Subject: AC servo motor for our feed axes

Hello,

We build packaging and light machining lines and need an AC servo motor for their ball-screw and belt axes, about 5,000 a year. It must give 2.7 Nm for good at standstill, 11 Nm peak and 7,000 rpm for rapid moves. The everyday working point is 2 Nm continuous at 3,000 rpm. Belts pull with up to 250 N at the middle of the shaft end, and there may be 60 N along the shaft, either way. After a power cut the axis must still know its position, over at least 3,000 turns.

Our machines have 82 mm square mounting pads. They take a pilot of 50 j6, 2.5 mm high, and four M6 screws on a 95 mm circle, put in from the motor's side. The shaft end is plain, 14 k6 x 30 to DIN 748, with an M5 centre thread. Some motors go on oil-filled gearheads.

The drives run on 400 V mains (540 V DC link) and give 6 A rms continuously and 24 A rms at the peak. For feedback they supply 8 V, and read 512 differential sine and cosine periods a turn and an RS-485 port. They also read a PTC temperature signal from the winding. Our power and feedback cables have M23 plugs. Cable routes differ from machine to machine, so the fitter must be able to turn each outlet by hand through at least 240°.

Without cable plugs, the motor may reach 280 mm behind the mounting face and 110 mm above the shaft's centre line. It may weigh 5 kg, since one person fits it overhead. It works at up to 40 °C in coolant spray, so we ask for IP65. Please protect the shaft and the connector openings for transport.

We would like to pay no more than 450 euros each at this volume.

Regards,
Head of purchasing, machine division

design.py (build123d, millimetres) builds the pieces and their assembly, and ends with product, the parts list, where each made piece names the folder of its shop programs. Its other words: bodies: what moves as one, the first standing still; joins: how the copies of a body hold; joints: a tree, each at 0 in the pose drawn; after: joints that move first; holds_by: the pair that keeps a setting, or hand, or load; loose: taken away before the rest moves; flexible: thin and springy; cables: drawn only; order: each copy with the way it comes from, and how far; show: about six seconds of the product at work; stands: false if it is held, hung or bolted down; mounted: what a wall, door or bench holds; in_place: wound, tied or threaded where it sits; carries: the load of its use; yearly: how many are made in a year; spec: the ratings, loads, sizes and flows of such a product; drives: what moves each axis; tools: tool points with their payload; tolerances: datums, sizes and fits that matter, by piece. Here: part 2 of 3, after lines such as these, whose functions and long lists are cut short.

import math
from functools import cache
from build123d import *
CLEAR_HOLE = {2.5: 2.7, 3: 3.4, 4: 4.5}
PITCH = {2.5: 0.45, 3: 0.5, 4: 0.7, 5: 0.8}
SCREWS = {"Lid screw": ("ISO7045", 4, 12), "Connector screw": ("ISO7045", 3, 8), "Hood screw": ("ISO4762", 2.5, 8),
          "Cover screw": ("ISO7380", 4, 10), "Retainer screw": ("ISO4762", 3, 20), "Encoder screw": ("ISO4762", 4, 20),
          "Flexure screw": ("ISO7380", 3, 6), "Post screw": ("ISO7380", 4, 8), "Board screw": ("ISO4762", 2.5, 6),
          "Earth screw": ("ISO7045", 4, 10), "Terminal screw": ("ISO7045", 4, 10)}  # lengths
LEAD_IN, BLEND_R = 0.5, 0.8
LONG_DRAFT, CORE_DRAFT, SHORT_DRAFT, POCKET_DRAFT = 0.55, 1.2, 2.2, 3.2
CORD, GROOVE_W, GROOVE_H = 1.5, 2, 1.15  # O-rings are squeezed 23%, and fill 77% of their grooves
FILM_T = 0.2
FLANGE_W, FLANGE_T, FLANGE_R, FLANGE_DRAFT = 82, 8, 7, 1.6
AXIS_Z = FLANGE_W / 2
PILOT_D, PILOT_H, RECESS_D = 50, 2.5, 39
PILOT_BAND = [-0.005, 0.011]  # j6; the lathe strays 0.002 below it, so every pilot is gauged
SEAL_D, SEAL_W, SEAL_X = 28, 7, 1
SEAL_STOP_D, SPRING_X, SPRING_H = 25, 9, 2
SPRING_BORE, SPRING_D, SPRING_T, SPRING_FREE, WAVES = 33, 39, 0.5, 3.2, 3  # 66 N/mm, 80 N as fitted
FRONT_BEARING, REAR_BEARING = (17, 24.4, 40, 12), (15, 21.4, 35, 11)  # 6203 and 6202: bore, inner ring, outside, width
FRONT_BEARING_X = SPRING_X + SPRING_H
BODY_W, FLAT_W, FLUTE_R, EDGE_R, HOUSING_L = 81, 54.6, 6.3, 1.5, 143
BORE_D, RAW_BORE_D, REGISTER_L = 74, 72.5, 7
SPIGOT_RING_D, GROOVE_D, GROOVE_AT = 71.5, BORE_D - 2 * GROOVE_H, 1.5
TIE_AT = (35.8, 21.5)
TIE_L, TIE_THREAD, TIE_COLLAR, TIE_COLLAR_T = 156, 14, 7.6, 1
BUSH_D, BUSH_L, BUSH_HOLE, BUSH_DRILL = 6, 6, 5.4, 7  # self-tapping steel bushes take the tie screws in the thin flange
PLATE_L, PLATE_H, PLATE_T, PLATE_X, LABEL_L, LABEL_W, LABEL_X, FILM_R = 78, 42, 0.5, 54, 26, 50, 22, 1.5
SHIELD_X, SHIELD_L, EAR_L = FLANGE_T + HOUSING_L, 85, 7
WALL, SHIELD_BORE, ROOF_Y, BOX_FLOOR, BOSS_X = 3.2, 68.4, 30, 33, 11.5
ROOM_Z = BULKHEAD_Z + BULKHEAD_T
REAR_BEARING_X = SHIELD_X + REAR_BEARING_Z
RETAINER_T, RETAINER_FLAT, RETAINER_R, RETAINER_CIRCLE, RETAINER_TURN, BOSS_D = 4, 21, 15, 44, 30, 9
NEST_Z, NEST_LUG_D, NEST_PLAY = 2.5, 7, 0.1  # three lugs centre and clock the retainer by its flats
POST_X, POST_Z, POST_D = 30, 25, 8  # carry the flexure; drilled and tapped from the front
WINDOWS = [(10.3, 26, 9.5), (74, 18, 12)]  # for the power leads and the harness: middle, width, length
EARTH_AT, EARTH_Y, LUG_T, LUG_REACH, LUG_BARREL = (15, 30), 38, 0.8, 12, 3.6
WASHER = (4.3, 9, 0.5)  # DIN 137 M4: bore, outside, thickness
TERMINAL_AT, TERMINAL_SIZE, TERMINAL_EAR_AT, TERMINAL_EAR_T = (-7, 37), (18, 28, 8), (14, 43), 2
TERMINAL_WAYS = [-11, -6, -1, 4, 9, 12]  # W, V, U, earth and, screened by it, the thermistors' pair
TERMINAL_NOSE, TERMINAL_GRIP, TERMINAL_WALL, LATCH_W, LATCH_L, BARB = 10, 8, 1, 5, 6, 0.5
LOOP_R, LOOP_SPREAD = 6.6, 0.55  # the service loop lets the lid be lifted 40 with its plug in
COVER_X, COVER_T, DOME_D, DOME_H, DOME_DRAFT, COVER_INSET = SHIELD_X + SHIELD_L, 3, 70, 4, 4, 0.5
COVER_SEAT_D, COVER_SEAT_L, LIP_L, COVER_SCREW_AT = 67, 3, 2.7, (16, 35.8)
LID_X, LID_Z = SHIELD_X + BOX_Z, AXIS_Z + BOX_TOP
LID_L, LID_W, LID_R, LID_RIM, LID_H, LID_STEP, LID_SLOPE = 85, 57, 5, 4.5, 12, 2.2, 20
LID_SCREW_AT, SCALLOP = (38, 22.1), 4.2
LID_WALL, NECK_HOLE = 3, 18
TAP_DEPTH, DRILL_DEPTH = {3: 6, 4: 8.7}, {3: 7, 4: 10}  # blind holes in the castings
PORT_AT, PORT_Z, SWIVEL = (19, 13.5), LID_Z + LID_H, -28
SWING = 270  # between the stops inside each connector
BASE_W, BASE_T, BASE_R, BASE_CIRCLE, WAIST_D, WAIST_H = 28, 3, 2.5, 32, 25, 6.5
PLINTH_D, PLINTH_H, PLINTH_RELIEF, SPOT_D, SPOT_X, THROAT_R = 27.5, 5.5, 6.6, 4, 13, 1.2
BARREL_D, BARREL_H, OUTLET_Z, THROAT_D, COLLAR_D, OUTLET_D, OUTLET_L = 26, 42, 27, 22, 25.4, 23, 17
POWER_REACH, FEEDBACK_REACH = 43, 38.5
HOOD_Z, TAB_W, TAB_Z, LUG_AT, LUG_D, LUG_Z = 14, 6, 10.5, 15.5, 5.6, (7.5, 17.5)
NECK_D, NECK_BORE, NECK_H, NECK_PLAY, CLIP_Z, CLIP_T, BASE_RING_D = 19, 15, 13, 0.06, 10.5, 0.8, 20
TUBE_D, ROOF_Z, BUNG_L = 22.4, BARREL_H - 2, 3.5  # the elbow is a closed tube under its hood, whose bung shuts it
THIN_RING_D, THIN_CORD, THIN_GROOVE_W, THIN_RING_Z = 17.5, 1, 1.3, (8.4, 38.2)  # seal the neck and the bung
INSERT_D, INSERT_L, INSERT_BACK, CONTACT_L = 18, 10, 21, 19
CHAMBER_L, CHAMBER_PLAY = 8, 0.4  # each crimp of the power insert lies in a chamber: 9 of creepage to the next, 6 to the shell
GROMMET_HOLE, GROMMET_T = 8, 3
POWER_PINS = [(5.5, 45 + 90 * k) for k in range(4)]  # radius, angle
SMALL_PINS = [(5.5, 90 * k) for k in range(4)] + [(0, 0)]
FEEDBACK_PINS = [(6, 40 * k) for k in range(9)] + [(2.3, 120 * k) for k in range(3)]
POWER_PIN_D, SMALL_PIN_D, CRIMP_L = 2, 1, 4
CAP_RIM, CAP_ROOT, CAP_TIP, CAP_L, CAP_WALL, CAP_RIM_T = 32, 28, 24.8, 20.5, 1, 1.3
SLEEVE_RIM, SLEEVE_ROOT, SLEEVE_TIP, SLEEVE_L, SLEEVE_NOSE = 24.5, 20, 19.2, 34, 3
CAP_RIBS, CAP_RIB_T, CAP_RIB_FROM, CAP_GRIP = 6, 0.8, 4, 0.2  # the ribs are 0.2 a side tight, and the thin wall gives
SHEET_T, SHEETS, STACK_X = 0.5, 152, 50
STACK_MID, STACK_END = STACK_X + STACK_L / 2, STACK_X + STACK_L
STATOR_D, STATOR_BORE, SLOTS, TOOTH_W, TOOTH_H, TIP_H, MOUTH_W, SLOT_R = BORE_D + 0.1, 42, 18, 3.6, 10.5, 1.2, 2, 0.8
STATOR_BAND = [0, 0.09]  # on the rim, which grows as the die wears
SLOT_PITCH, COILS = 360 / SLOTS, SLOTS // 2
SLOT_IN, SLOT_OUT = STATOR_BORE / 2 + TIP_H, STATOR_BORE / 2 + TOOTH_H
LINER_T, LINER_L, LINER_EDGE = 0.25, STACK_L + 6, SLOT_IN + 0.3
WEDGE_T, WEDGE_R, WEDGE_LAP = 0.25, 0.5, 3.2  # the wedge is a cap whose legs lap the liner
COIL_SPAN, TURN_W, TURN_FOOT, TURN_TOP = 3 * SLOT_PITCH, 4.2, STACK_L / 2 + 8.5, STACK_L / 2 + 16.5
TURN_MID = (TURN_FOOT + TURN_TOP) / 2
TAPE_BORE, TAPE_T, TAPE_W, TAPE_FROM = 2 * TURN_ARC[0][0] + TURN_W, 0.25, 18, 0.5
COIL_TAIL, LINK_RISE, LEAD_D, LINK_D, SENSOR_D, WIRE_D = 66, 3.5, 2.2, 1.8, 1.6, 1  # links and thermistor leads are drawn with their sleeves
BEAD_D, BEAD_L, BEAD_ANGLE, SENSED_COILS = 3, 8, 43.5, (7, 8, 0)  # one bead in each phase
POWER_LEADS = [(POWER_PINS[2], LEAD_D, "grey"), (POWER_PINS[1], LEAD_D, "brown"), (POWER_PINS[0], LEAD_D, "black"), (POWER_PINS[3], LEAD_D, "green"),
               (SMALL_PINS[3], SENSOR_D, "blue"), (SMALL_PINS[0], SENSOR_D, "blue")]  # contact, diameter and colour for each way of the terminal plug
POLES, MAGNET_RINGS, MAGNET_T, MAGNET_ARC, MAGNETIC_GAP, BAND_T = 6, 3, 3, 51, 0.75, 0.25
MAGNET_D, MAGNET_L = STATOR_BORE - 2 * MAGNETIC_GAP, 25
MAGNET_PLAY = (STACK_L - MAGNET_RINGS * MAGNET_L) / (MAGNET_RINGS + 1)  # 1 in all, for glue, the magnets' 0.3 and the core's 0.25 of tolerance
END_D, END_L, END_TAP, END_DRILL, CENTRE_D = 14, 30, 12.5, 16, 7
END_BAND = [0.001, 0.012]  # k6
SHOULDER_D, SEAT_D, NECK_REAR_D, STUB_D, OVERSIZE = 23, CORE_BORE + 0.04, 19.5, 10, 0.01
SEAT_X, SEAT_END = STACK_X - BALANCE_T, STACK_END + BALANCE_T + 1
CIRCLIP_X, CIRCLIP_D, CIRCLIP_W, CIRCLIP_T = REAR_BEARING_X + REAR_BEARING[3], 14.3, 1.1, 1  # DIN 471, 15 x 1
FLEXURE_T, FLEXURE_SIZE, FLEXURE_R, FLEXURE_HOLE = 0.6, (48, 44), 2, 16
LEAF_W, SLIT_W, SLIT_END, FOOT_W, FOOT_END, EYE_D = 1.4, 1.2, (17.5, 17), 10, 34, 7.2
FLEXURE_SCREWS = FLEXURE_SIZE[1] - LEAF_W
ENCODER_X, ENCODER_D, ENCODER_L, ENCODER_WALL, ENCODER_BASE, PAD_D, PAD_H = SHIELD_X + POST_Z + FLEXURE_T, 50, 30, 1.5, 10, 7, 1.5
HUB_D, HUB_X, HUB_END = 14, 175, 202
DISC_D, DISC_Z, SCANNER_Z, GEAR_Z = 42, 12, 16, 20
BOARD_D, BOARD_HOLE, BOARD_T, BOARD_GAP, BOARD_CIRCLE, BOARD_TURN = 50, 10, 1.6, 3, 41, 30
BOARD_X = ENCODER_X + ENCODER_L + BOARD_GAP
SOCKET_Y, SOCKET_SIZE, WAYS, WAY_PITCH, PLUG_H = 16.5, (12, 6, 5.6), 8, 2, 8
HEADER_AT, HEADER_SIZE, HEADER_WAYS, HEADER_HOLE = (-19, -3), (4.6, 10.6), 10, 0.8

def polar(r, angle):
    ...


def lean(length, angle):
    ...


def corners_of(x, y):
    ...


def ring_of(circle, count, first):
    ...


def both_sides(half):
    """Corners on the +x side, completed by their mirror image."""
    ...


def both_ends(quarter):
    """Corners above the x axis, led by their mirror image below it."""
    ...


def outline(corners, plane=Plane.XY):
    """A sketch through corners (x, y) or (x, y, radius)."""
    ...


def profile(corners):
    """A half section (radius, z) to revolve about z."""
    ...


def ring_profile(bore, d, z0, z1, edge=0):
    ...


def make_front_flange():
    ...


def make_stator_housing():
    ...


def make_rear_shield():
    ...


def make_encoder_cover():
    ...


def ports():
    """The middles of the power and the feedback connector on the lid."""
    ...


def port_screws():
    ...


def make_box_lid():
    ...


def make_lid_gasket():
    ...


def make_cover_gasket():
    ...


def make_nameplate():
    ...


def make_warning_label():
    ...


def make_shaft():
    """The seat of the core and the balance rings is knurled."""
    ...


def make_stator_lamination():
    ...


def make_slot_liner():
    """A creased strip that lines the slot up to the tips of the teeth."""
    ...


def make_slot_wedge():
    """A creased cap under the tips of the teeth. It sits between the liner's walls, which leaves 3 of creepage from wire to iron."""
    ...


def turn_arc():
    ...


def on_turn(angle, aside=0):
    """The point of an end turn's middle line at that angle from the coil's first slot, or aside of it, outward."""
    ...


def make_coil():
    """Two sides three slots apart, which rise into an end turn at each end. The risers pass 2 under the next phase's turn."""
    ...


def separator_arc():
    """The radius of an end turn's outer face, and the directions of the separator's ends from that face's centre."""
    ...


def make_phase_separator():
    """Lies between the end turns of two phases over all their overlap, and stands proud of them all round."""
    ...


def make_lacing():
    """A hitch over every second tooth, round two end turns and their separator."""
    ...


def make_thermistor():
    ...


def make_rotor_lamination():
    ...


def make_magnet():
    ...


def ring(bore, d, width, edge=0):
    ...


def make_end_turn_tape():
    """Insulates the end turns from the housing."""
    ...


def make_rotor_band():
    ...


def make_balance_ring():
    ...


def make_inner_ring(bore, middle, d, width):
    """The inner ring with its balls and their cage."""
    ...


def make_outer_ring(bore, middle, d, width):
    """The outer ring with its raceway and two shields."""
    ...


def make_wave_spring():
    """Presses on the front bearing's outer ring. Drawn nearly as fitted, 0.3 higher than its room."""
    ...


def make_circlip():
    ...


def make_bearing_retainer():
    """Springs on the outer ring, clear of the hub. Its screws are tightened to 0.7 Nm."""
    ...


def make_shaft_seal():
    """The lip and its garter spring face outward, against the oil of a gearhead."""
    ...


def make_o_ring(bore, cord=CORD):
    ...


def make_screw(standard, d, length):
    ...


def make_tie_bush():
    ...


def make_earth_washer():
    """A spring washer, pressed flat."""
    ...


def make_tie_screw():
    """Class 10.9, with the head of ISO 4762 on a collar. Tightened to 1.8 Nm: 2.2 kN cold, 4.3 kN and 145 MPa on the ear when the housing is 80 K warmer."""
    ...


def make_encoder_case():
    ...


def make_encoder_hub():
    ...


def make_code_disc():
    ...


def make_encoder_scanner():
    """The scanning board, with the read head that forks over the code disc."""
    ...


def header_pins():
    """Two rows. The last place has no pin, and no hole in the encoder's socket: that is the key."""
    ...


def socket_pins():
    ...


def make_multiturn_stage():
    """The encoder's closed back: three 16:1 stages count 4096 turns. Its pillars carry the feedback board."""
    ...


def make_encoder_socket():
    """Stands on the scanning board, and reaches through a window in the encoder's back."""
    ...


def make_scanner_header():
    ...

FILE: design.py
def make_feedback_board():
    with BuildPart() as board:
        revolve(ring_profile(BOARD_HOLE, BOARD_D, 0, BOARD_T))
        with PolarLocations(BOARD_CIRCLE / 2, 3, BOARD_TURN):
            Hole(CLEAR_HOLE[2.5] / 2)
        with Locations(*header_pins(), *socket_pins()):
            Hole(HEADER_HOLE / 2)
    return board.part


def plug_section(play):
    """The plug's body with the rib that keys it."""
    with BuildSketch(Plane((0, SOCKET_Y, 1))) as section:
        Rectangle(SOCKET_SIZE[0] - 2.5 - play, SOCKET_SIZE[1] - 1.6 - play)
        Rectangle(4 - play, SOCKET_SIZE[1] / 2, align=(Align.CENTER, Align.MAX))
    return section.sketch


def make_harness_socket():
    with BuildPart() as socket:
        with Locations((0, SOCKET_Y)):
            Box(*SOCKET_SIZE, align=(Align.CENTER, Align.CENTER, Align.MIN))
        extrude(plug_section(0), PLUG_H, mode=Mode.SUBTRACT)
        with Locations(*socket_pins()):
            Cylinder(HEADER_HOLE / 2 - 0.05, BOARD_T + 1.2, align=(Align.CENTER, Align.CENTER, Align.MAX))
    return socket.part


def make_harness_plug():
    with BuildPart() as plug:
        extrude(plug_section(0.02), PLUG_H - 1)
    return plug.part


def flexure_corners():
    """A plate with a foot on two sides and an eye on the other two."""
    (x, y), eye = (v / 2 for v in FLEXURE_SIZE), EYE_D / 2
    return both_sides(both_ends([(FOOT_END, FOOT_W / 2, FLEXURE_R), (x, FOOT_W / 2, 0.5), (x, y, FLEXURE_R), (eye, y, 0.5), (eye, FLEXURE_SCREWS / 2 + eye, FLEXURE_R)]))


def flexure_slits():
    """Each frees two leaves along an edge, from the plate's corners to a foot or an eye."""
    (x, y), eye, r = (v / 2 - LEAF_W for v in FLEXURE_SIZE), EYE_D / 2, 0.5
    low = FLEXURE_SCREWS / 2 - eye
    side = both_ends([(x, SLIT_END[1], r), (x - SLIT_W, SLIT_END[1], r)])
    top = both_sides([(eye, low, 1), (eye, y, r), (SLIT_END[0], y, r), (SLIT_END[0], y - SLIT_W, r), (eye + SLIT_W, y - SLIT_W, r), (eye + SLIT_W, low - SLIT_W, 1 + SLIT_W)])
    return [[(way * u, way * v, radius) for u, v, radius in slit] for slit in (side, top) for way in (1, -1)]


def make_encoder_flexure():
    """Flat, so that torque only pushes and pulls along its eight leaves: 6600 Nm/rad, on which the encoder rings at 1600 Hz.
    They bend for run-out (about 450 N/mm) and for play along the shaft (20 N/mm). The encoder's offset is stored, not set."""
    with BuildPart() as flexure:
        extrude(outline(flexure_corners()), FLEXURE_T)
        for slit in flexure_slits():
            extrude(outline(slit), FLEXURE_T, mode=Mode.SUBTRACT)
        Hole(FLEXURE_HOLE / 2)
        with PolarLocations(FLEXURE_SCREWS / 2, 2, 90):
            Hole(CLEAR_HOLE[3] / 2)
        with PolarLocations(POST_X, 2):
            Hole(CLEAR_HOLE[4] / 2)
    return flexure.part


def terminal_nose():
    """The section of the plug's nose; two cut corners key it."""
    half, high = TERMINAL_SIZE[1] / 2 - TERMINAL_WALL, TERMINAL_SIZE[2] - TERMINAL_WALL
    corners = both_sides([(half, TERMINAL_WALL), (half, high - 1), (half - 1, high)])
    return outline(corners, Plane.YZ.offset(TERMINAL_SIZE[0] / 2))


def terminal_chambers(face):
    """The mouths of the chambers in which the crimp contacts latch."""
    with BuildSketch(Plane.YZ.offset(face)) as mouths:
        for y, (_, d, _) in zip(TERMINAL_WAYS, POWER_LEADS):
            with Locations((y, TERMINAL_SIZE[2] / 2)):
                Circle((d + CHAMBER_PLAY) / 2)
    return mouths.sketch


def make_terminal_socket():
    """Ends the winding's leads. Its ear is screwed to the box's floor."""
    length, width, height = TERMINAL_SIZE
    ear_y, ear_x = (a - b for a, b in zip(TERMINAL_EAR_AT, TERMINAL_AT))
    with BuildPart() as socket:
        Box(length, width, height, align=(Align.CENTER, Align.CENTER, Align.MIN))
        with BuildSketch(Plane.XY.offset(EARTH_Y - BOX_FLOOR)):
            with Locations((ear_x, ear_y)):
                Circle(BOSS_D / 2)
                Rectangle(2 * (length / 2 - ear_x), ear_y - width / 2, align=(Align.CENTER, Align.MAX))
                Circle(CLEAR_HOLE[4] / 2, mode=Mode.SUBTRACT)
        extrude(amount=TERMINAL_EAR_T)
        catch = length / 2 - LATCH_L + 2
        extrude(outline([(catch, height), (catch + 2, height), (catch, height + BARB)], Plane.XZ), LATCH_W / 2, both=True)
        extrude(terminal_nose(), -TERMINAL_NOSE, mode=Mode.SUBTRACT)
        extrude(terminal_chambers(-length / 2), CRIMP_L, mode=Mode.SUBTRACT)
    return socket.part


def make_terminal_plug():
    """Ends the power connector's leads. Its latch drops behind the socket's catch."""
    length, width, height = TERMINAL_SIZE
    face, back, tip, arm = length / 2, length / 2 + TERMINAL_GRIP, length / 2 - LATCH_L, height + BARB + 0.1
    latch = [(back, height), (back, arm + 1), (tip, arm + 1), (tip, arm), (tip + 1.5, height), (tip + 1.9, height), (tip + 1.9, arm), (back - 2, arm), (back - 2, height)]
    with BuildPart() as plug:
        with Locations((face, 0)):
            Box(TERMINAL_GRIP, width, height, align=(Align.MIN, Align.CENTER, Align.MIN))
        extrude(terminal_nose(), -TERMINAL_NOSE)
        extrude(outline(latch, Plane.XZ), LATCH_W / 2, both=True)
        extrude(terminal_chambers(back), -CRIMP_L, mode=Mode.SUBTRACT)
    return plug.part


def make_earth_lug():
    with BuildPart() as lug:
        with BuildSketch():
            Circle(4)
            Rectangle(8, 3, align=(Align.MAX, Align.CENTER))
            Circle(4.3 / 2, mode=Mode.SUBTRACT)
        extrude(amount=LUG_T)
        with BuildSketch(Plane.YZ.offset(-LUG_REACH)):
            with Locations((0, LUG_BARREL / 2)):
                Circle(LUG_BARREL / 2)
        extrude(amount=6)
    return lug.part


def thin_groove(z):
    return ring_profile(THIN_RING_D, NECK_D + NECK_PLAY, z - THIN_GROOVE_W / 2, z + THIN_GROOVE_W / 2)


def make_connector_base():
    groove = BASE_RING_D + CORD
    with BuildPart() as base:
        with BuildSketch():
            RectangleRounded(BASE_W, BASE_W, BASE_R)
        extrude(amount=BASE_T)
        revolve(profile([(0, -2), (NECK_HOLE / 2 - LEAD_IN, -2), (NECK_HOLE / 2 - 0.1, -1.6), (NECK_HOLE / 2 - 0.1, BASE_T), (WAIST_D / 2, BASE_T), (WAIST_D / 2, WAIST_H),
                         (NECK_D / 2, WAIST_H), (NECK_D / 2, NECK_H - LEAD_IN), (NECK_D / 2 - LEAD_IN, NECK_H), (0, NECK_H)]))
        with BuildSketch(Plane.XY.offset(BASE_T)):
            Circle(PLINTH_D / 2)
            with PolarLocations(BASE_CIRCLE / 2, 4, 45):
                Circle(PLINTH_RELIEF / 2, mode=Mode.SUBTRACT)
        extrude(amount=PLINTH_H - BASE_T)
        Hole(NECK_BORE / 2)
        revolve(ring_profile(groove - GROOVE_W, groove + GROOVE_W, 0, GROOVE_H), mode=Mode.SUBTRACT)
        revolve(thin_groove(THIN_RING_Z[0]), mode=Mode.SUBTRACT)
        revolve(ring_profile(NECK_D - 1.6, NECK_D + 1, CLIP_Z, CLIP_Z + CLIP_T), mode=Mode.SUBTRACT)
        with PolarLocations(BASE_CIRCLE / 2, 4, 45):
            Hole(3.2 / 2)
    return base.part


def make_lead_grommet():
    """Keeps the wires off the neck's edge; they slide in it when the elbow is turned."""
    return ring(GROMMET_HOLE, NECK_BORE + 0.3, GROMMET_T, LEAD_IN)


def make_connector_clip():
    with BuildPart() as clip:
        revolve(ring_profile(NECK_D - 1.6, NECK_D + 0.8, CLIP_Z, CLIP_Z + CLIP_T), revolution_arc=310)
    return clip.part


@cache
def barrel():
    """Elbow and hood together, with the lug for the hood's screw opposite the outlet."""
    r, seat = BARREL_D / 2, (NECK_D + NECK_PLAY) / 2
    with BuildPart() as shell:
        revolve(profile([(seat + LEAD_IN, WAIST_H), (r, WAIST_H), (r, BARREL_H, 0.6), (0, BARREL_H), (0, ROOF_Z), (seat, ROOF_Z), (seat, WAIST_H + LEAD_IN)]))
        with BuildSketch(Plane.XY.offset(LUG_Z[0])):
            with Locations((1 - LUG_AT, 0)):
                SlotCenterToCenter(2, LUG_D)
        extrude(amount=LUG_Z[1] - LUG_Z[0])
        revolve(ring_profile(NECK_D, NECK_D + 0.8, CLIP_Z, CLIP_Z + CLIP_T + 0.05), mode=Mode.SUBTRACT)
    return shell.part


def hood_side(tab):
    """What belongs to the hood, seen from the side: the back, the top and a tab down each flank to that height."""
    half, crown = TAB_W / 2, OUTLET_Z + THROAT_D / 2 + THROAT_R + 0.1
    return outline([(-BARREL_D, HOOD_Z), (-half, HOOD_Z), (-half, tab), (half, tab), (half + 2, crown, 6), (BARREL_D, crown), (BARREL_D, BARREL_H + 1), (-BARREL_D, BARREL_H + 1)], Plane.XZ)


def make_connector_hood():
    tip = ROOF_Z - BUNG_L
    with BuildPart() as hood:
        add(barrel())
        extrude(hood_side(TAB_Z), BARREL_D, both=True, mode=Mode.INTERSECT)
        Cylinder(TUBE_D / 2, ROOF_Z, align=(Align.CENTER, Align.CENTER, Align.MIN), mode=Mode.SUBTRACT)
        revolve(profile([(NECK_BORE / 2, ROOF_Z), (NECK_BORE / 2, tip), (NECK_D / 2 - LEAD_IN, tip), (NECK_D / 2, tip + LEAD_IN), (NECK_D / 2, ROOF_Z)]))
        revolve(thin_groove(THIN_RING_Z[1]), mode=Mode.SUBTRACT)
        with Locations((-LUG_AT, 0)):
            Hole(CLEAR_HOLE[2.5] / 2)
    return hood.part


def make_elbow(reach):
    """The turning part of a connector; reach runs from its axis to the outlet's mouth."""
    throat, collar, thread, root = THROAT_D / 2, COLLAR_D / 2, OUTLET_D / 2, reach - OUTLET_L
    with BuildPart() as elbow:
        revolve(outline([(TAB_W, 0), (TAB_W, throat), (root - 7.5, throat), (root - 5.5, collar), (root, collar), (root, thread), (reach - LEAD_IN, thread), (reach, thread - LEAD_IN), (reach, 0)],
                        Plane.XY.offset(OUTLET_Z)), Axis((0, 0, OUTLET_Z), (1, 0, 0)))
        revolve(ring_profile(TAB_W, BARREL_D, HOOD_Z, ROOF_Z))
        fillet(elbow.edges().filter_by(GeomType.BSPLINE), THROAT_R)
        with BuildSketch(Plane.XY.offset(WAIST_H)):
            with Locations((BARREL_D / 2, 0)):
                RectangleRounded(LUG_D + 1, LUG_D, 1.5)
        extrude(amount=OUTLET_Z - throat + 1 - WAIST_H)
        with BuildSketch(Plane.XY.offset(WAIST_H)):
            with Locations(*[polar(BARREL_D / 2 - 1.8, a) for a in (118, -118)]):
                Circle(LUG_D / 2)
        extrude(amount=HOOD_Z - WAIST_H)
        Cylinder(TUBE_D / 2, 2 * BARREL_H, mode=Mode.SUBTRACT)
        add(barrel())
        with Locations(*[Plane((SPOT_X, way * throat, OUTLET_Z), z_dir=(0, way, 0)) for way in (1, -1)]):
            Hole(SPOT_D / 2, 0.3)
        with BuildSketch(Plane.YZ):
            with Locations((0, OUTLET_Z)):
                Circle(INSERT_D / 2)
        extrude(amount=reach, mode=Mode.SUBTRACT)
        with BuildSketch(Plane.YZ.offset(reach - INSERT_BACK + INSERT_L)):
            with Locations((0, OUTLET_Z)):
                Circle(thread - 1.3)
            with Locations((0, OUTLET_Z + thread - 1.3)):
                Rectangle(2, 2, mode=Mode.SUBTRACT)  # keys the cable's plug
        extrude(amount=INSERT_BACK, mode=Mode.SUBTRACT)
        add(make_connector_hood(), mode=Mode.SUBTRACT)
        with Locations((-LUG_AT, 0, HOOD_Z)):
            Hole(2.5 / 2)
            Cylinder(LUG_D / 2, LUG_Z[1], align=(Align.CENTER, Align.CENTER, Align.MIN), mode=Mode.SUBTRACT)
        # Notches to lever the hood off
        with Locations((0, BARREL_D / 2, TAB_Z - 1), (0, -BARREL_D / 2, TAB_Z - 1)):
            Box(TAB_W, 3, 2, mode=Mode.SUBTRACT)
    return elbow.part


def make_insert(large, small):
    """An insert with power contacts has a chamber round each crimp."""
    with BuildPart() as insert:
        Cylinder(INSERT_D / 2, INSERT_L, align=(Align.CENTER, Align.CENTER, Align.MIN))
        if large:
            Cylinder(INSERT_D / 2, CHAMBER_L, align=(Align.CENTER, Align.CENTER, Align.MAX))
        for d, pins in ((POWER_PIN_D, large), (SMALL_PIN_D, small)):
            for pin in pins:
                with Locations(polar(*pin)):
                    Hole(d / 2)
                    Cylinder(0.7 * d + CHAMBER_PLAY / 2, CHAMBER_L, align=(Align.CENTER, Align.CENTER, Align.MAX), mode=Mode.SUBTRACT)
    return insert.part


def make_contact(d):
    """A pin with its crimp barrel behind the insert."""
    with BuildPart() as contact:
        revolve(profile([(0, -CRIMP_L), (0.7 * d, -CRIMP_L), (0.7 * d, 0), (d / 2, 0), (d / 2, CONTACT_L, 0.4 * d), (0, CONTACT_L)]))
    return contact.part


def ribbed_room(room, d, first, last):
    """A cap's hollow, less ribs that run from first to its bottom and grip the diameter d hardest at last."""
    with BuildPart() as hollow:
        revolve(profile(room))
        for k in range(CAP_RIBS):
            rib = Plane.XY.rotated((0, 0, 360 * (k + 0.5) / CAP_RIBS))
            loft([outline(both_ends([(r, CAP_RIB_T / 2 + lean(z, LONG_DRAFT)) for r in (d, d / 2 - CAP_GRIP + lean(last - z, LONG_DRAFT))]), rib.offset(z))
                  for z in (first, room[-1][1] + CAP_WALL)], ruled=True, mode=Mode.SUBTRACT)
    return hollow.part


def connector_cap_room():
    return [(0, 0), (CAP_ROOT / 2 - CAP_WALL, 0), (CAP_TIP / 2 - CAP_WALL + 0.15, CAP_L - CAP_WALL, 0.4), (0, CAP_L - CAP_WALL)]


def make_connector_cap():
    """The crests of the outlet's M23 thread bite into its ribs."""
    with BuildPart() as cap:
        revolve(profile([(0, 0), (CAP_RIM / 2, 0), (CAP_RIM / 2 - 0.03, CAP_RIM_T, 0.6), (CAP_ROOT / 2 - 0.1, CAP_RIM_T, 0.8), (CAP_TIP / 2, CAP_L, 1.4), (0, CAP_L)]))
        add(ribbed_room(connector_cap_room(), OUTLET_D, CAP_RIB_FROM, CAP_L - CAP_WALL), mode=Mode.SUBTRACT)
    return cap.part


def shaft_cap_room():
    tip = SLEEVE_TIP / 2 - CAP_WALL
    return [(0, 0), (SLEEVE_ROOT / 2 - CAP_WALL, 0), (tip, SLEEVE_L - SLEEVE_NOSE - 0.4, 1), (tip - SLEEVE_NOSE + 0.6, SLEEVE_L - CAP_WALL, 1), (0, SLEEVE_L - CAP_WALL)]


def make_shaft_cap():
    """Ribs inside grip the shaft's end and stop on its shoulder."""
    tip = SLEEVE_TIP / 2
    with BuildPart() as cap:
        revolve(profile([(0, 0), (SLEEVE_RIM / 2, 0), (SLEEVE_RIM / 2 - 0.03, CAP_RIM_T, 0.6), (SLEEVE_ROOT / 2, CAP_RIM_T, 1), (tip, SLEEVE_L - SLEEVE_NOSE, 2),
                         (tip - SLEEVE_NOSE, SLEEVE_L, 2), (0, SLEEVE_L)]))
        add(ribbed_room(shaft_cap_room(), END_D, 0, END_L), mode=Mode.SUBTRACT)
    return cap.part


def on_axis(x, turn=0):
    """Puts a piece's z along the shaft at x, turned about it."""
    return Location(Plane((x, 0, AXIS_Z), x_dir=(0, 1, 0), z_dir=(1, 0, 0))) * Rot(0, 0, turn)


def magnet_angle(row, pole):
    return 360 * pole / POLES + (row - 1) * SLOT_PITCH / MAGNET_RINGS


def coil_at(k):
    return on_axis(STACK_MID, SLOT_PITCH * (1 + 2 * k))


def base_at(port):
    return Location((LID_X + port[0], port[1], PORT_Z))


def elbow_at(port):
    return base_at(port) * Rot(0, 0, SWIVEL)


def outlet_at(port, x):
    """Puts a piece's z along a connector's outlet, x from the connector's axis."""
    return elbow_at(port) * Location(Plane((x, 0, OUTLET_Z), x_dir=(0, 1, 0), z_dir=(1, 0, 0)))


POWER, FEEDBACK = ports()
POWER_INSERT, FEEDBACK_INSERT = outlet_at(POWER, POWER_REACH - INSERT_BACK), outlet_at(FEEDBACK, FEEDBACK_REACH - INSERT_BACK)
EARTH = Location((SHIELD_X + EARTH_AT[1], EARTH_AT[0], AXIS_Z + EARTH_Y))
TERMINAL = Location((SHIELD_X + TERMINAL_AT[1], TERMINAL_AT[0], AXIS_Z + BOX_FLOOR))
BEADS = [coil_at(k) * Pos(on_turn(BEAD_ANGLE, -(TURN_W + BEAD_D) / 2) + (0, 0, TURN_TOP)) for k in SENSED_COILS]
SEPARATOR = Pos(turn_arc().arc_center) * Rot(0, 0, separator_arc()[1])

if __name__ == "__main__":
    stator_lamination, rotor_lamination, magnet, balance_ring = make_stator_lamination(), make_rotor_lamination(), make_magnet(), make_balance_ring()
    tape, thermistor, bush, thin_ring = make_end_turn_tape(), make_thermistor(), make_tie_bush(), make_o_ring(THIN_RING_D, THIN_CORD)
    liner, wedge, coil, separator, lacing = make_slot_liner(), make_slot_wedge(), make_coil(), make_phase_separator(), make_lacing()
    base, clip, hood, cap = make_connector_base(), make_connector_clip(), make_connector_hood(), make_connector_cap()
    power_contact, signal_contact = make_contact(POWER_PIN_D), make_contact(SMALL_PIN_D)
    spigot_ring, base_ring, grommet = make_o_ring(SPIGOT_RING_D), make_o_ring(BASE_RING_D), make_lead_grommet()
    tie_screw, screw = make_tie_screw(), {name: make_screw(*size) for name, size in SCREWS.items()}
    assembly = Compound(children=[
        on_axis(0) * make_front_flange(),  # Front flange-1
        on_axis(FLANGE_T) * make_stator_housing(),  # Stator housing-1
        on_axis(SHIELD_X) * make_rear_shield(),  # Rear shield-1
        on_axis(COVER_X + GROOVE_H / 2) * make_cover_gasket(),  # Cover gasket-1
        on_axis(COVER_X) * make_encoder_cover(),  # Encoder cover-1
        Location((LID_X, 0, LID_Z + GROOVE_H / 2)) * make_lid_gasket(),  # Lid gasket-1
        Location((LID_X, 0, LID_Z)) * make_box_lid(),  # Box lid-1
        Location((PLATE_X, -BODY_W / 2, AXIS_Z), (90, 0, 0)) * make_nameplate(),  # Nameplate-1
        Location((LABEL_X, 0, AXIS_Z + BODY_W / 2)) * make_warning_label(),  # Warning label-1
        *[on_axis(x) * spigot_ring for x in (FLANGE_T + GROOVE_AT + GROOVE_W / 2, SHIELD_X - GROOVE_AT - GROOVE_W / 2)],  # Spigot O-ring
        *[on_axis(SHIELD_X + EAR_L) * Pos(*p) * tie_screw for p in corners_of(*TIE_AT)],  # Tie screw
        *[on_axis(FLANGE_T - BUSH_L) * Pos(*p) * bush for p in corners_of(*TIE_AT)],  # Tie bush
        *[on_axis(COVER_X + COVER_T) * Pos(*p) * screw["Cover screw"] for p in corners_of(*COVER_SCREW_AT)],  # Cover screw
        *[Location((LID_X + x, y, LID_Z + LID_RIM)) * screw["Lid screw"] for x, y in corners_of(*LID_SCREW_AT)],  # Lid screw
        *[on_axis(STACK_X + SHEET_T * k) * stator_lamination for k in range(SHEETS)],  # Stator lamination
        *[on_axis(STACK_MID, SLOT_PITCH * (k + 1)) * liner for k in range(SLOTS)],  # Slot liner
        *[on_axis(STACK_MID, SLOT_PITCH * (k + 1)) * wedge for k in range(SLOTS)],  # Slot wedge
        *[coil_at(k) * coil for k in range(COILS)],  # Stator coil
        *[coil_at(k) * Pos(0, 0, z) * SEPARATOR * separator for z in (-TURN_MID, TURN_MID) for k in range(COILS)],  # Phase separator
        coil_at(0) * Pos(0, 0, -TURN_MID) * Rot(180, 0, -SLOT_PITCH) * lacing,  # Lacing-1
        coil_at(0) * Pos(0, 0, TURN_MID) * lacing,  # Lacing-2
        *[on_axis(x) * tape for x in (STACK_X - TAPE_FROM - TAPE_W, STACK_END + TAPE_FROM)],  # End turn tape
        *[place * thermistor for place in BEADS],  # Thermistor
        on_axis(0) * make_shaft(),  # Shaft-1
        *[on_axis(STACK_X + SHEET_T * k) * rotor_lamination for k in range(SHEETS)],  # Rotor lamination
        *[on_axis(x) * balance_ring for x in (SEAT_X, STACK_END)],  # Balance ring
        *[on_axis(STACK_X + MAGNET_PLAY + (MAGNET_L + MAGNET_PLAY) * row, magnet_angle(row, pole) - MAGNET_ARC / 2) * magnet for row in range(MAGNET_RINGS) for pole in range(POLES)],  # Rotor magnet
        on_axis(STACK_X) * make_rotor_band(),  # Rotor band-1
        on_axis(SEAL_X) * make_shaft_seal(),  # Shaft seal-1
        on_axis(SPRING_X) * make_wave_spring(),  # Wave spring-1
        on_axis(FRONT_BEARING_X) * make_inner_ring(*FRONT_BEARING),  # Front bearing inner-1
        on_axis(FRONT_BEARING_X) * make_outer_ring(*FRONT_BEARING),  # Front bearing outer-1
        on_axis(REAR_BEARING_X) * make_inner_ring(*REAR_BEARING),  # Rear bearing inner-1
        on_axis(REAR_BEARING_X) * make_outer_ring(*REAR_BEARING),  # Rear bearing outer-1
        on_axis(CIRCLIP_X) * make_circlip(),  # Circlip-1
        on_axis(REAR_BEARING_X - RETAINER_T) * make_bearing_retainer(),  # Bearing retainer-1
        *[on_axis(SHIELD_X + ROOM_Z) * Pos(*p) * screw["Retainer screw"] for p in ring_of(RETAINER_CIRCLE, 3, RETAINER_TURN)],  # Retainer screw
        on_axis(ENCODER_X) * make_encoder_case(),  # Encoder case-1
        on_axis(HUB_X) * make_encoder_hub(),  # Encoder hub-1
        on_axis(ENCODER_X + DISC_Z) * make_code_disc(),  # Code disc-1
        on_axis(ENCODER_X, 75) * make_encoder_scanner(),  # Encoder scanner-1
        on_axis(ENCODER_X) * make_multiturn_stage(),  # Multiturn stage-1
        on_axis(ENCODER_X) * make_encoder_socket(),  # Encoder socket-1
        on_axis(BOARD_X) * make_scanner_header(),  # Scanner header-1
        on_axis(HUB_END) * screw["Encoder screw"],  # Encoder screw-1
        on_axis(SHIELD_X + POST_Z) * make_encoder_flexure(),  # Encoder flexure-1
        *[on_axis(ENCODER_X - FLEXURE_T) * Pos(*p) * Rot(180, 0, 0) * screw["Flexure screw"] for p in ring_of(FLEXURE_SCREWS, 2, 90)],  # Flexure screw

        *[on_axis(ENCODER_X) * Pos(x, 0) * screw["Post screw"] for x in (POST_X, -POST_X)],  # Post screw
        on_axis(BOARD_X) * make_feedback_board(),  # Feedback board-1
        *[on_axis(BOARD_X + BOARD_T) * Pos(*p) * screw["Board screw"] for p in ring_of(BOARD_CIRCLE, 3, BOARD_TURN)],  # Board screw
        on_axis(BOARD_X + BOARD_T) * make_harness_socket(),  # Harness socket-1
        on_axis(BOARD_X + BOARD_T) * make_harness_plug(),  # Harness plug-1
        EARTH * make_earth_lug(),  # Earth lug-1
        EARTH * Pos(0, 0, LUG_T) * make_earth_washer(),  # Earth washer-1
        EARTH * Pos(0, 0, LUG_T + WASHER[2]) * screw["Earth screw"],  # Earth screw-1
        TERMINAL * make_terminal_socket(),  # Terminal socket-1
        TERMINAL * make_terminal_plug(),  # Terminal plug-1
        Location((SHIELD_X + TERMINAL_EAR_AT[1], TERMINAL_EAR_AT[0], AXIS_Z + EARTH_Y + TERMINAL_EAR_T)) * screw["Terminal screw"],  # Terminal screw-1
        *[base_at(port) * base for port in ports()],  # Connector base
        *[base_at(port) * Pos(0, 0, GROOVE_H / 2) * base_ring for port in ports()],  # Connector O-ring
        *[Location((LID_X + x, y, PORT_Z + BASE_T)) * screw["Connector screw"] for x, y in port_screws()],  # Connector screw
        *[base_at(port) * Pos(0, 0, -GROMMET_T / 2) * grommet for port in ports()],  # Lead grommet
        *[base_at(port) * clip for port in ports()],  # Connector clip
        *[base_at(port) * Pos(0, 0, THIN_RING_Z[0]) * thin_ring for port in ports()],  # Neck O-ring
        *[base_at(port) * Pos(0, 0, THIN_RING_Z[1]) * thin_ring for port in ports()],  # Hood O-ring
        elbow_at(POWER) * make_elbow(POWER_REACH),  # Power elbow-1
        elbow_at(FEEDBACK) * make_elbow(FEEDBACK_REACH),  # Feedback elbow-1
        *[elbow_at(port) * hood for port in ports()],  # Connector hood
        *[elbow_at(port) * Pos(-LUG_AT, 0, LUG_Z[1]) * screw["Hood screw"] for port in ports()],  # Hood screw
        POWER_INSERT * make_insert(POWER_PINS, SMALL_PINS),  # Power insert-1
        FEEDBACK_INSERT * make_insert([], FEEDBACK_PINS),  # Feedback insert-1
        *[POWER_INSERT * Pos(*polar(*pin)) * power_contact for pin in POWER_PINS],  # Power pin
        *[POWER_INSERT * Pos(*polar(*pin)) * signal_contact for pin in SMALL_PINS],  # Signal pin
        *[FEEDBACK_INSERT * Pos(*polar(*pin)) * signal_contact for pin in FEEDBACK_PINS],  # Signal pin
        *[outlet_at(port, reach + CAP_WALL - CAP_L) * cap for port, reach in ((POWER, POWER_REACH), (FEEDBACK, FEEDBACK_REACH))],  # Connector cap
        on_axis(0) * Rot(180, 0, 0) * make_shaft_cap(),  # Shaft cap-1
    ])

FRONT, REAR, UP, DOWN, NEAR = [-1, 0, 0], [1, 0, 0], [0, 0, 1], [0, 0, -1], [0, -1, 0]
OUTWARD = [*polar(1, SWIVEL), 0]
BLACK, YELLOW = "#2b2b2d paint", "#f2e23c plastic"
ENCODER = ("optical multiturn absolute encoder 50 mm, 512 differential sine and cosine periods, 4096 turns, serial port and memory for motor data, "
           "blind hollow shaft 10, keyed socket, 5 V 80 mA, 115 C")
CONNECTOR = "turnable angled flange connector M23, 630 V 30 A, IP67 when mated, with seals, inserts and crimp contacts"  # the rating is the power connector's; the feedback one shares its shell
LUG_THREAD = {"male": False, "d": 2.5, "pitch": PITCH[2.5], "from": [-LUG_AT, 0, HOOD_Z], "to": [-LUG_AT, 0, LUG_Z[0]]}
PLUG = "Harwin Datamate L-Tek 2 x 4 latching plug and socket, pitch 2, 3 A, 125 C"
TERMINAL_PLUG = "keyed latching plug and socket, 4 power and 2 signal ways in separate chambers, crimp contacts, 630 V 26 A, 125 C"
LAMINATE = "die-cut from a laminate of polyester film and aramid paper, class F"  # PET stands for it below


def copies(name, last, first=1):
    return [f"{name}-{k}" for k in range(first, last + 1)]


def put(names, way, travel):
    return {"put": [names] if isinstance(names, str) else names, "from": way, "travel": travel}


def via(place, point, way, body="frame"):
    """A cable's point and heading, given in the coordinates of place."""
    start = (place * Pos(*point)).position
    heading = (place * Pos(Vector(*point) + Vector(*way))).position - start
    return [body, [round(v, 2) for v in start], [round(v, 3) for v in heading.normalized()]]


def coil_end(k, angle, way):
    return via(coil_at(k), on_turn(angle) + (0, 0, TURN_TOP), way)


def to_contact(port, insert, body, pin, d, chamber=CRIMP_L):
    """Through a connector's grommet, up its neck, where the wires twist, and round its elbow to a crimp barrel."""
    across, high = polar(*pin)
    x, y = polar((GROMMET_HOLE - d) / 2, pin[1] + 90)
    return [via(elbow_at(port), (x, y, -GROMMET_T), UP), via(elbow_at(port), (x, y, GROMMET_T), UP), via(elbow_at(port), (x - 1.5, y, NECK_H - 2), UP, body),
            *[via(insert, (across, high, -z), UP, body) for z in sorted({chamber, CRIMP_L}, reverse=True)]]


def at_terminal(way, x):
    return via(TERMINAL, (x, TERMINAL_WAYS[way], TERMINAL_SIZE[2] / 2), REAR)


def socket_lead(way, *points):
    """Ends in a chamber of the terminal socket."""
    _, d, colour = POWER_LEADS[way]
    return {"d": d, "finish": f"{colour} plastic", "through": [*points, *[at_terminal(way, x - TERMINAL_SIZE[0] / 2) for x in (0, CRIMP_L)]]}


def winding_lead(way, x, *start):
    """From the rear end turns over the bearing hub and through the front window to the terminal socket."""
    aside = (TERMINAL_AT[0] + TERMINAL_WAYS[way] - x) / 22
    return socket_lead(way, *start, via(on_axis(SHIELD_X), (x, ROOF_Y - 2.3, NEST_Z), (0, 0.1, 1)), via(on_axis(SHIELD_X), (x + aside, ROOF_Y + 1.7, WINDOWS[0][0]), (aside, 1, 1)))


def round_the_turns(angle):
    return via(on_axis(STACK_MID), (*polar(SLOT_OUT - 2, angle), TURN_TOP + 2 * LINK_RISE), (*polar(1, angle + 90), 0))


def earth_lead(way):
    """From the lug, in a bow over the front window, to the terminal socket."""
    half = (EARTH_AT[0] - TERMINAL_AT[0] - TERMINAL_WAYS[way]) / 2
    return socket_lead(way, via(EARTH, (-LUG_REACH, 0, LUG_BARREL / 2), FRONT), via(EARTH, (-LUG_REACH - half, -half, LUG_BARREL), NEAR),
                       via(EARTH, (-LUG_REACH, -2 * half, LUG_BARREL / 2), (1, 0, -0.3)))


def lid_lead(way):
    """From the terminal plug, in a service loop under the lid, to the power connector."""
    pin, d, colour = POWER_LEADS[way]
    back, low, y = TERMINAL_SIZE[0] / 2 + TERMINAL_GRIP, TERMINAL_SIZE[2] / 2, TERMINAL_WAYS[way]
    lane = POWER[1] - TERMINAL_AT[0] + LOOP_SPREAD * (y + 1)
    u, v = polar((GROMMET_HOLE - d) / 2, pin[1] + 90 + SWIVEL)
    loop = [via(TERMINAL, (back + LOOP_R + 1, (y + lane) / 2, low + LOOP_R), (0, (lane - y) / (2 * LOOP_R), 1)), via(TERMINAL, (back, lane, low + 2 * LOOP_R), FRONT),
            via(base_at(POWER), (u + LOOP_R + 1, v + LOOP_SPREAD * y / 4, -GROMMET_T - LOOP_R - 1), FRONT)]
    return {"d": d, "finish": f"{colour} plastic",
            "through": [at_terminal(way, back - CRIMP_L), at_terminal(way, back), *loop, *to_contact(POWER, POWER_INSERT, "power elbow", pin, d, CHAMBER_L)]}


def bead_link(first, second):
    """Joins two thermistors in series, in a bow behind the links."""
    bow = via(coil_at(SENSED_COILS[first]), (*polar(SLOT_IN + 1, BEAD_ANGLE + SLOT_PITCH), TURN_TOP + 2.3 * LINK_RISE), (*polar(1, BEAD_ANGLE + SLOT_PITCH + 90), 0))
    return {"d": SENSOR_D, "finish": "blue plastic", "through": [bead_end(first, 1, UP), bow, bead_end(second, -1, DOWN)]}


def bead_end(bead, side, way):
    return via(BEADS[bead], (*polar(SENSOR_D / 2, BEAD_ANGLE + 90 * side), 0), way)


def coil_link(k, other, angle):
    """A sleeved wire over the rear end turns and their separators, from the end of coil k to that angle of another coil."""
    sweep_angle, first, last = 2 * SLOT_PITCH * (other - k) + angle - COIL_TAIL, on_turn(COIL_TAIL).length, on_turn(angle).length
    side, steps = math.copysign(90, sweep_angle), [share / abs(sweep_angle) for share in (12, abs(sweep_angle) - 12)]
    crest = [via(coil_at(k), (*polar(first + 1 + (last - first) * f, COIL_TAIL + sweep_angle * f), TURN_TOP + LINK_RISE), (*polar(1, COIL_TAIL + sweep_angle * f + side), 0)) for f in steps]
    return {"d": LINK_D, "finish": "white plastic", "through": [coil_end(k, COIL_TAIL, (*polar(1, COIL_TAIL + side), 1.5)), *crest, coil_end(other, angle, (*polar(1, angle + side), -1.5))]}


def harness_wire(way, pin, colour):
    """From the plug on the feedback board through the rear window to the feedback connector."""
    x, y = socket_pins()[way]
    plug, lane = on_axis(BOARD_X + BOARD_T + PLUG_H), polar(GROMMET_HOLE / 2, FEEDBACK_PINS[pin][1] + 90 + SWIVEL)[0]
    return {"d": WIRE_D, "finish": f"{colour} plastic", "through": [
        via(plug, (x, y, 0), UP), via(plug, (x, y + 5, 6 + SOCKET_Y - y), (0, 1, 0)), via(on_axis(SHIELD_X), (1.4 * x + 1, BOX_FLOOR, WINDOWS[1][0] + lane), (0.3, 1, -0.5)),
        *to_contact(FEEDBACK, FEEDBACK_INSERT, "feedback elbow", FEEDBACK_PINS[pin], WIRE_D)]}


STATOR_SHEETS, ROTOR_SHEETS = copies("Stator lamination", SHEETS), copies("Rotor lamination", SHEETS)
MAGNETS = copies("Rotor magnet", POLES * MAGNET_RINGS)
POWER_SHELL = ["Power elbow-1", "Power insert-1", *copies("Power pin", len(POWER_PINS)), *copies("Signal pin", len(SMALL_PINS))]
FEEDBACK_SHELL = ["Feedback elbow-1", "Feedback insert-1", *copies("Signal pin", len(SMALL_PINS + FEEDBACK_PINS), len(SMALL_PINS) + 1)]

product = {
    "name": "AC servo motor, 82 mm frame, 2.7 Nm",
    "yearly": 5000,
    "pieces": {
        "Front flange": {"folder": "front_flange", "material": "aluminium A380", "finish": "aluminium"},
        "Stator housing": {"folder": "stator_housing", "material": "aluminium 6063-T6", "finish": BLACK},
        "Rear shield": {"folder": "rear_shield", "material": "aluminium A380", "finish": BLACK},
        "Encoder cover": {"folder": "encoder_cover", "material": "aluminium A380", "finish": BLACK},
        "Box lid": {"folder": "box_lid", "material": "aluminium A380", "finish": BLACK},
        "Nameplate": {"folder": "nameplate", "material": "PET", "finish": "#3c3c40 plastic"},
        "Warning label": {"folder": "warning_label", "material": "PET", "finish": "white plastic"},
        "Shaft": {"folder": "shaft", "material": "steel C45", "finish": "steel"},
        "Tie screw": {"folder": "tie_screw", "material": "bolt steel 23MnB4", "finish": "blackened steel",
                      "threads": [{"male": True, "d": 4, "pitch": PITCH[4], "from": [0, 0, TIE_THREAD - TIE_L], "to": [0, 0, -TIE_L]}]},
        "Stator lamination": {"folder": "stator_lamination", "material": "electrical steel M400-50A", "finish": "steel"},  # EN 10106
        "Rotor lamination": {"folder": "rotor_lamination", "material": "electrical steel M400-50A", "finish": "steel"},  # the stator's grade and gauge
        "Slot liner": {"bought": f"slot liner {LINER_T} thick, {LAMINATE}", "material": "PET", "finish": "#efe8d2 plastic"},
        "Slot wedge": {"bought": f"slot wedge {WEDGE_T} thick, {LAMINATE}", "material": "PET", "finish": "#efe8d2 plastic"},
        "Phase separator": {"bought": f"phase separator {FILM_T} thick, {LAMINATE}", "material": "PET", "finish": "#efe8d2 plastic"},
        "Balance ring": {"folder": "balance_ring", "material": "brass C360", "finish": "brass"},
        "Bearing retainer": {"folder": "bearing_retainer", "material": "structural steel S355", "finish": "zinc steel"},
        "Encoder flexure": {"folder": "encoder_flexure", "material": "stainless spring steel 301", "finish": "stainless steel"},
        "Feedback board": {"folder": "feedback_board", "material": "FR4", "finish": "green plastic"},
        "Connector cap": {"folder": "connector_cap", "material": "LDPE", "finish": YELLOW, "flexible": True},
        "Shaft cap": {"folder": "shaft_cap", "material": "LDPE", "finish": YELLOW, "flexible": True},
        "Stator coil": {"bought": "enamelled copper wire 0.75 mm, class F, 30 turns, impregnated", "material": "copper", "finish": "copper", "grams": 35},  # the wire is bought, and wound by the maker; drawn solid
        "End turn tape": {"bought": f"aramid insulating tape {TAPE_W} x {TAPE_T}, class F, self-adhesive", "material": "PET", "finish": "#efe8d2 plastic"},  # PET stands for aramid paper
        "Lacing": {"bought": "polyester lacing twine 1.5 mm", "material": "fabric", "finish": "white plastic", "flexible": True, "grams": 0.4},
        "Thermistor": {"bought": "PTC thermistor 145 C, DIN 44082, bead of a triplet, double sleeved for reinforced insulation", "material": "ceramic", "finish": "blue plastic", "grams": 0.15},
        "Rotor magnet": {"bought": f"NdFeB N38UH arc magnet {MAGNET_L} x 17 x {MAGNET_T}, nickel plated", "material": "steel", "finish": "nickel", "grams": 9.4},
        "Rotor band": {"bought": "glass fibre banding tape in epoxy", "material": "FR4", "finish": "#cdbb82 plastic", "grams": 5},  # FR4 stands for wound glass and epoxy
        "Shaft seal": {"bought": "radial shaft seal DIN 3760 A 17 x 28 x 7 FKM", "material": "rubber FKM", "finish": "black rubber", "grams": 6},
        "Wave spring": {"bought": f"wave spring washer {SPRING_BORE} x {SPRING_D} x {SPRING_T}, free height {SPRING_FREE}, for bearing 6203", "material": "spring steel", "finish": "blackened steel", "flexible": True},
        "Front bearing inner": {"bought": "deep-groove ball bearing 6203-2Z C3, 17 x 40 x 12", "material": "bearing steel 100Cr6", "finish": "steel"},
        "Front bearing outer": {"bought": "deep-groove ball bearing 6203-2Z C3, 17 x 40 x 12", "material": "bearing steel 100Cr6", "finish": "steel"},
        "Rear bearing inner": {"bought": "deep-groove ball bearing 6202-2Z C3, 15 x 35 x 11", "material": "bearing steel 100Cr6", "finish": "steel"},
        "Rear bearing outer": {"bought": "deep-groove ball bearing 6202-2Z C3, 15 x 35 x 11", "material": "bearing steel 100Cr6", "finish": "steel"},
        "Circlip": {"bought": "circlip DIN 471 15 x 1", "material": "spring steel", "finish": "blackened steel", "flexible": True},
        "Spigot O-ring": {"bought": f"ORING {SPIGOT_RING_D}x{CORD}", "material": "rubber FKM"},
        "Cover gasket": {"bought": f"FKM O-ring, bore 79, cord {CORD}", "material": "rubber FKM", "finish": "black rubber"},
        "Lid gasket": {"bought": f"FKM O-ring, bore 72, cord {CORD}", "material": "rubber FKM", "finish": "black rubber"},
        "Tie bush": {"bought": f"thin-walled self-tapping threaded insert M4 in {BUSH_D} x {BUSH_L}, case-hardened steel", "material": "steel", "finish": "zinc steel",
                     "threads": [{"male": True, "d": BUSH_D, "pitch": -PITCH[4], "from": [0, 0, BUSH_L], "to": [0, 0, 0]},
                                 {"male": False, "d": 4, "pitch": PITCH[4], "from": [0, 0, BUSH_L], "to": [0, 0, 0]}]},
        "Earth washer": {"bought": "DIN137 M4"},
        "Connector O-ring": {"bought": f"ORING {BASE_RING_D}x{CORD}"},
        "Encoder case": {"bought": ENCODER, "material": "aluminium", "finish": "aluminium", "grams": 110,
                         "threads": [{"male": False, "d": 3, "pitch": PITCH[3], "from": [x, y, 0], "to": [x, y, DRILL_DEPTH[3]]} for x, y in ring_of(FLEXURE_SCREWS, 2, 90)]},
        "Encoder hub": {"bought": ENCODER, "material": "stainless steel", "finish": "stainless steel", "grams": 28},
        "Code disc": {"bought": ENCODER, "material": "glass", "finish": "clear", "grams": 3},
        "Encoder scanner": {"bought": ENCODER, "material": "FR4", "finish": "green plastic", "grams": 10},
        "Multiturn stage": {"bought": ENCODER, "material": "aluminium", "finish": "aluminium", "grams": 60,
                            "threads": [{"male": False, "d": 2.5, "pitch": PITCH[2.5], "from": [x, y, ENCODER_L + BOARD_GAP], "to": [x, y, ENCODER_L + BOARD_GAP - TAP_DEPTH[3]]}
                                        for x, y in ring_of(BOARD_CIRCLE, 3, BOARD_TURN)]},
        "Encoder socket": {"bought": ENCODER, "material": "PA6-GF30", "finish": "black plastic", "grams": 1},
        "Scanner header": {"bought": "pin header 2 x 5, pitch 2, one pin left out as key, 2 A, 125 C", "material": "PA6-GF30", "finish": "black plastic"},
        "Harness socket": {"bought": PLUG, "material": "PPS-GF40", "finish": "black plastic", "grams": 0.8},
        "Harness plug": {"bought": PLUG, "material": "PPS-GF40", "finish": "black plastic", "grams": 0.7},
        "Terminal socket": {"bought": TERMINAL_PLUG, "material": "PA6-GF30 V0", "finish": "white plastic", "grams": 6},
        "Terminal plug": {"bought": TERMINAL_PLUG, "material": "PA6-GF30 V0", "finish": "white plastic", "grams": 6},
        "Lead grommet": {"bought": f"silicone cable grommet {GROMMET_HOLE} x {NECK_BORE} x {GROMMET_T}", "material": "silicone", "finish": "black rubber"},
        "Earth lug": {"bought": "ring terminal DIN 46234 M4, 1.5 mm2", "material": "copper", "finish": "zinc steel", "grams": 1},  # tinned
        "Connector base": {"bought": CONNECTOR, "material": "zinc", "finish": BLACK, "grams": 22},
        "Connector clip": {"bought": CONNECTOR, "material": "stainless spring steel 301", "finish": "stainless steel", "flexible": True, "grams": 0.4},
        "Neck O-ring": {"bought": CONNECTOR, "material": "rubber FKM", "finish": "black rubber", "grams": 0.1},
        "Hood O-ring": {"bought": CONNECTOR, "material": "rubber FKM", "finish": "black rubber", "grams": 0.1},
        "Power elbow": {"bought": CONNECTOR, "material": "zinc", "finish": BLACK, "grams": 48, "threads": [LUG_THREAD]},
        "Feedback elbow": {"bought": CONNECTOR, "material": "zinc", "finish": BLACK, "grams": 45, "threads": [LUG_THREAD]},
        "Connector hood": {"bought": CONNECTOR, "material": "zinc", "finish": BLACK, "grams": 28},
        "Power insert": {"bought": CONNECTOR, "material": "PA6-GF30 V0", "finish": "black plastic", "grams": 3},
        "Feedback insert": {"bought": CONNECTOR, "material": "PA6-GF30 V0", "finish": "black plastic", "grams": 3},
        "Power pin": {"bought": CONNECTOR, "material": "brass", "finish": "brass", "grams": 0.7},
        "Signal pin": {"bought": CONNECTOR, "material": "brass", "finish": "brass", "grams": 0.2},
        **{name: {"bought": f"{standard} M{d}x{length}", "finish": "blackened steel"} for name, (standard, d, length) in SCREWS.items()},
    },
    "tolerances": {
        "Stator lamination": {"features": [{"at": [STATOR_D / 2, 0, SHEET_T / 2], "size": STATOR_BAND}]},
        "Stator housing": {"features": [{"at": [BORE_D / 2, 0, STACK_MID - FLANGE_T], "size": "H7"}]},
        "Front flange": {"features": [{"at": [PILOT_D / 2, 0, -PILOT_H / 2], "size": PILOT_BAND}]},
        "Shaft": {"features": [{"at": [(END_D + OVERSIZE) / 2, 0, -END_L / 2], "size": [limit - OVERSIZE for limit in END_BAND]}]},
    },
    "bodies": {
        "frame": ["Front flange-1"],
        "rotor": ["Shaft-1", *ROTOR_SHEETS, *MAGNETS, *copies("Balance ring", 2), "Rotor band-1", "Front bearing inner-1", "Rear bearing inner-1", "Circlip-1",
                  "Encoder hub-1", "Code disc-1", "Encoder screw-1"],
        "power elbow": [*POWER_SHELL, "Connector hood-1", "Hood O-ring-1", "Hood screw-1"],
        "feedback elbow": [*FEEDBACK_SHELL, "Connector hood-2", "Hood O-ring-2", "Hood screw-2"],
        "shaft cap": ["Shaft cap-1"],
        "power cap": ["Connector cap-1"],
        "feedback cap": ["Connector cap-2"],
    },
    # Screws are set with threadlocker, but for the earth screw, which has its spring washer.
    "joins": [
        # The stack is shrunk in with retaining compound, 0.07 to 0.19 tight, so that the fit stays closed at rated heat.
        *[[sheet, "Stator housing-1", "press"] for sheet in STATOR_SHEETS],
        *[[a, b, "weld"] for a, b in zip(STATOR_SHEETS, STATOR_SHEETS[1:])],
        # The impregnating resin bonds liners, coils, wedges, separators and thermistors.
        # Where a piece is bonded or tied to many laminations or coils, one of them is named
        *[[name, STATOR_SHEETS[SHEETS // 2], "glue"] for name in copies("Slot liner", SLOTS)],
        *[[f"Stator coil-{k + 1}", f"{name}-{(2 * k + side) % SLOTS + 1}", "glue"] for k in range(COILS) for side in (0, 3) for name in ("Slot liner", "Slot wedge")],
        *[[f"Phase separator-{k + 1}", f"Stator coil-{k % COILS + 1}", "glue"] for k in range(2 * COILS)],
        *[[f"Thermistor-{bead + 1}", f"Stator coil-{k + 1}", "glue"] for bead, k in enumerate(SENSED_COILS)],
        *[[name, "Stator coil-1", "glue"] for name in copies("End turn tape", 2)],
        *[[name, "Stator coil-1", "tie"] for name in copies("Lacing", 2)],
        *[[name, "Shaft-1", "press"] for name in (*ROTOR_SHEETS, *copies("Balance ring", 2), "Front bearing inner-1", "Rear bearing inner-1")],
        *[[name, ROTOR_SHEETS[(2 * (k // POLES) + 1) * SHEETS // (2 * MAGNET_RINGS)], "glue"] for k, name in enumerate(MAGNETS)],
        *[["Rotor band-1", name, "glue"] for name in MAGNETS],
        ["Shaft seal-1", "Front flange-1", "press"],
        *[[f"Lead grommet-{k}", f"Connector base-{k}", "press"] for k in (1, 2)],
        ["Terminal plug-1", "Terminal socket-1", "snap"],
        ["Harness socket-1", "Feedback board-1", "solder"],
        ["Scanner header-1", "Feedback board-1", "solder"],
        ["Nameplate-1", "Stator housing-1", "glue"],
        ["Warning label-1", "Stator housing-1", "glue"],
    ],
    "joints": [
        {"name": "shaft", "type": "hinge", "on": "frame", "moves": "rotor", "at": [FRONT_BEARING_X + FRONT_BEARING[3] / 2, 0, AXIS_Z], "axis": REAR},
        {"name": "power swivel", "type": "hinge", "on": "frame", "moves": "power elbow", "at": [LID_X + POWER[0], POWER[1], PORT_Z + CLIP_Z], "axis": UP,
         "range": [-SWIVEL - SWING, -SWIVEL], "after": {"feedback swivel": -SWIVEL}, "holds_by": ["Connector base-1", "Power elbow-1"]},
        {"name": "feedback swivel", "type": "hinge", "on": "frame", "moves": "feedback elbow", "at": [LID_X + FEEDBACK[0], FEEDBACK[1], PORT_Z + CLIP_Z], "axis": UP,
         "range": [180 - SWIVEL - SWING, 180 - SWIVEL], "after": {"power swivel": -180 - SWIVEL}, "holds_by": ["Connector base-2", "Feedback elbow-1"]},
        {"name": "shaft cap off", "type": "slide", "on": "rotor", "moves": "shaft cap", "at": [0, 0, AXIS_Z], "axis": FRONT, "range": [0, 45], "loose": True},
        {"name": "power cap off", "type": "slide", "on": "power elbow", "moves": "power cap", "at": list(outlet_at(POWER, POWER_REACH).position), "axis": OUTWARD, "range": [0, 30], "loose": True},
        {"name": "feedback cap off", "type": "slide", "on": "feedback elbow", "moves": "feedback cap", "at": list(outlet_at(FEEDBACK, FEEDBACK_REACH).position), "axis": OUTWARD,
         "range": [0, 30], "loose": True},
    ],
    # Rated is the plate's torque at standstill. Iron loss (about 75 W at 7000 rpm) lowers what can be held for good to under 1 Nm at top speed.
    # All nine coils act on all eighteen magnets; one of each is named
    "drives": [{"joint": "shaft", "by": ["Stator coil-1", "Rotor magnet-1"], "rated": 2.7, "peak": 11, "speed": 7000 * 6, "brake": False}],
    "tools": [{"on": "Shaft-1", "at": [-END_L / 2, 0, AXIS_Z], "payload_kg": 25}],
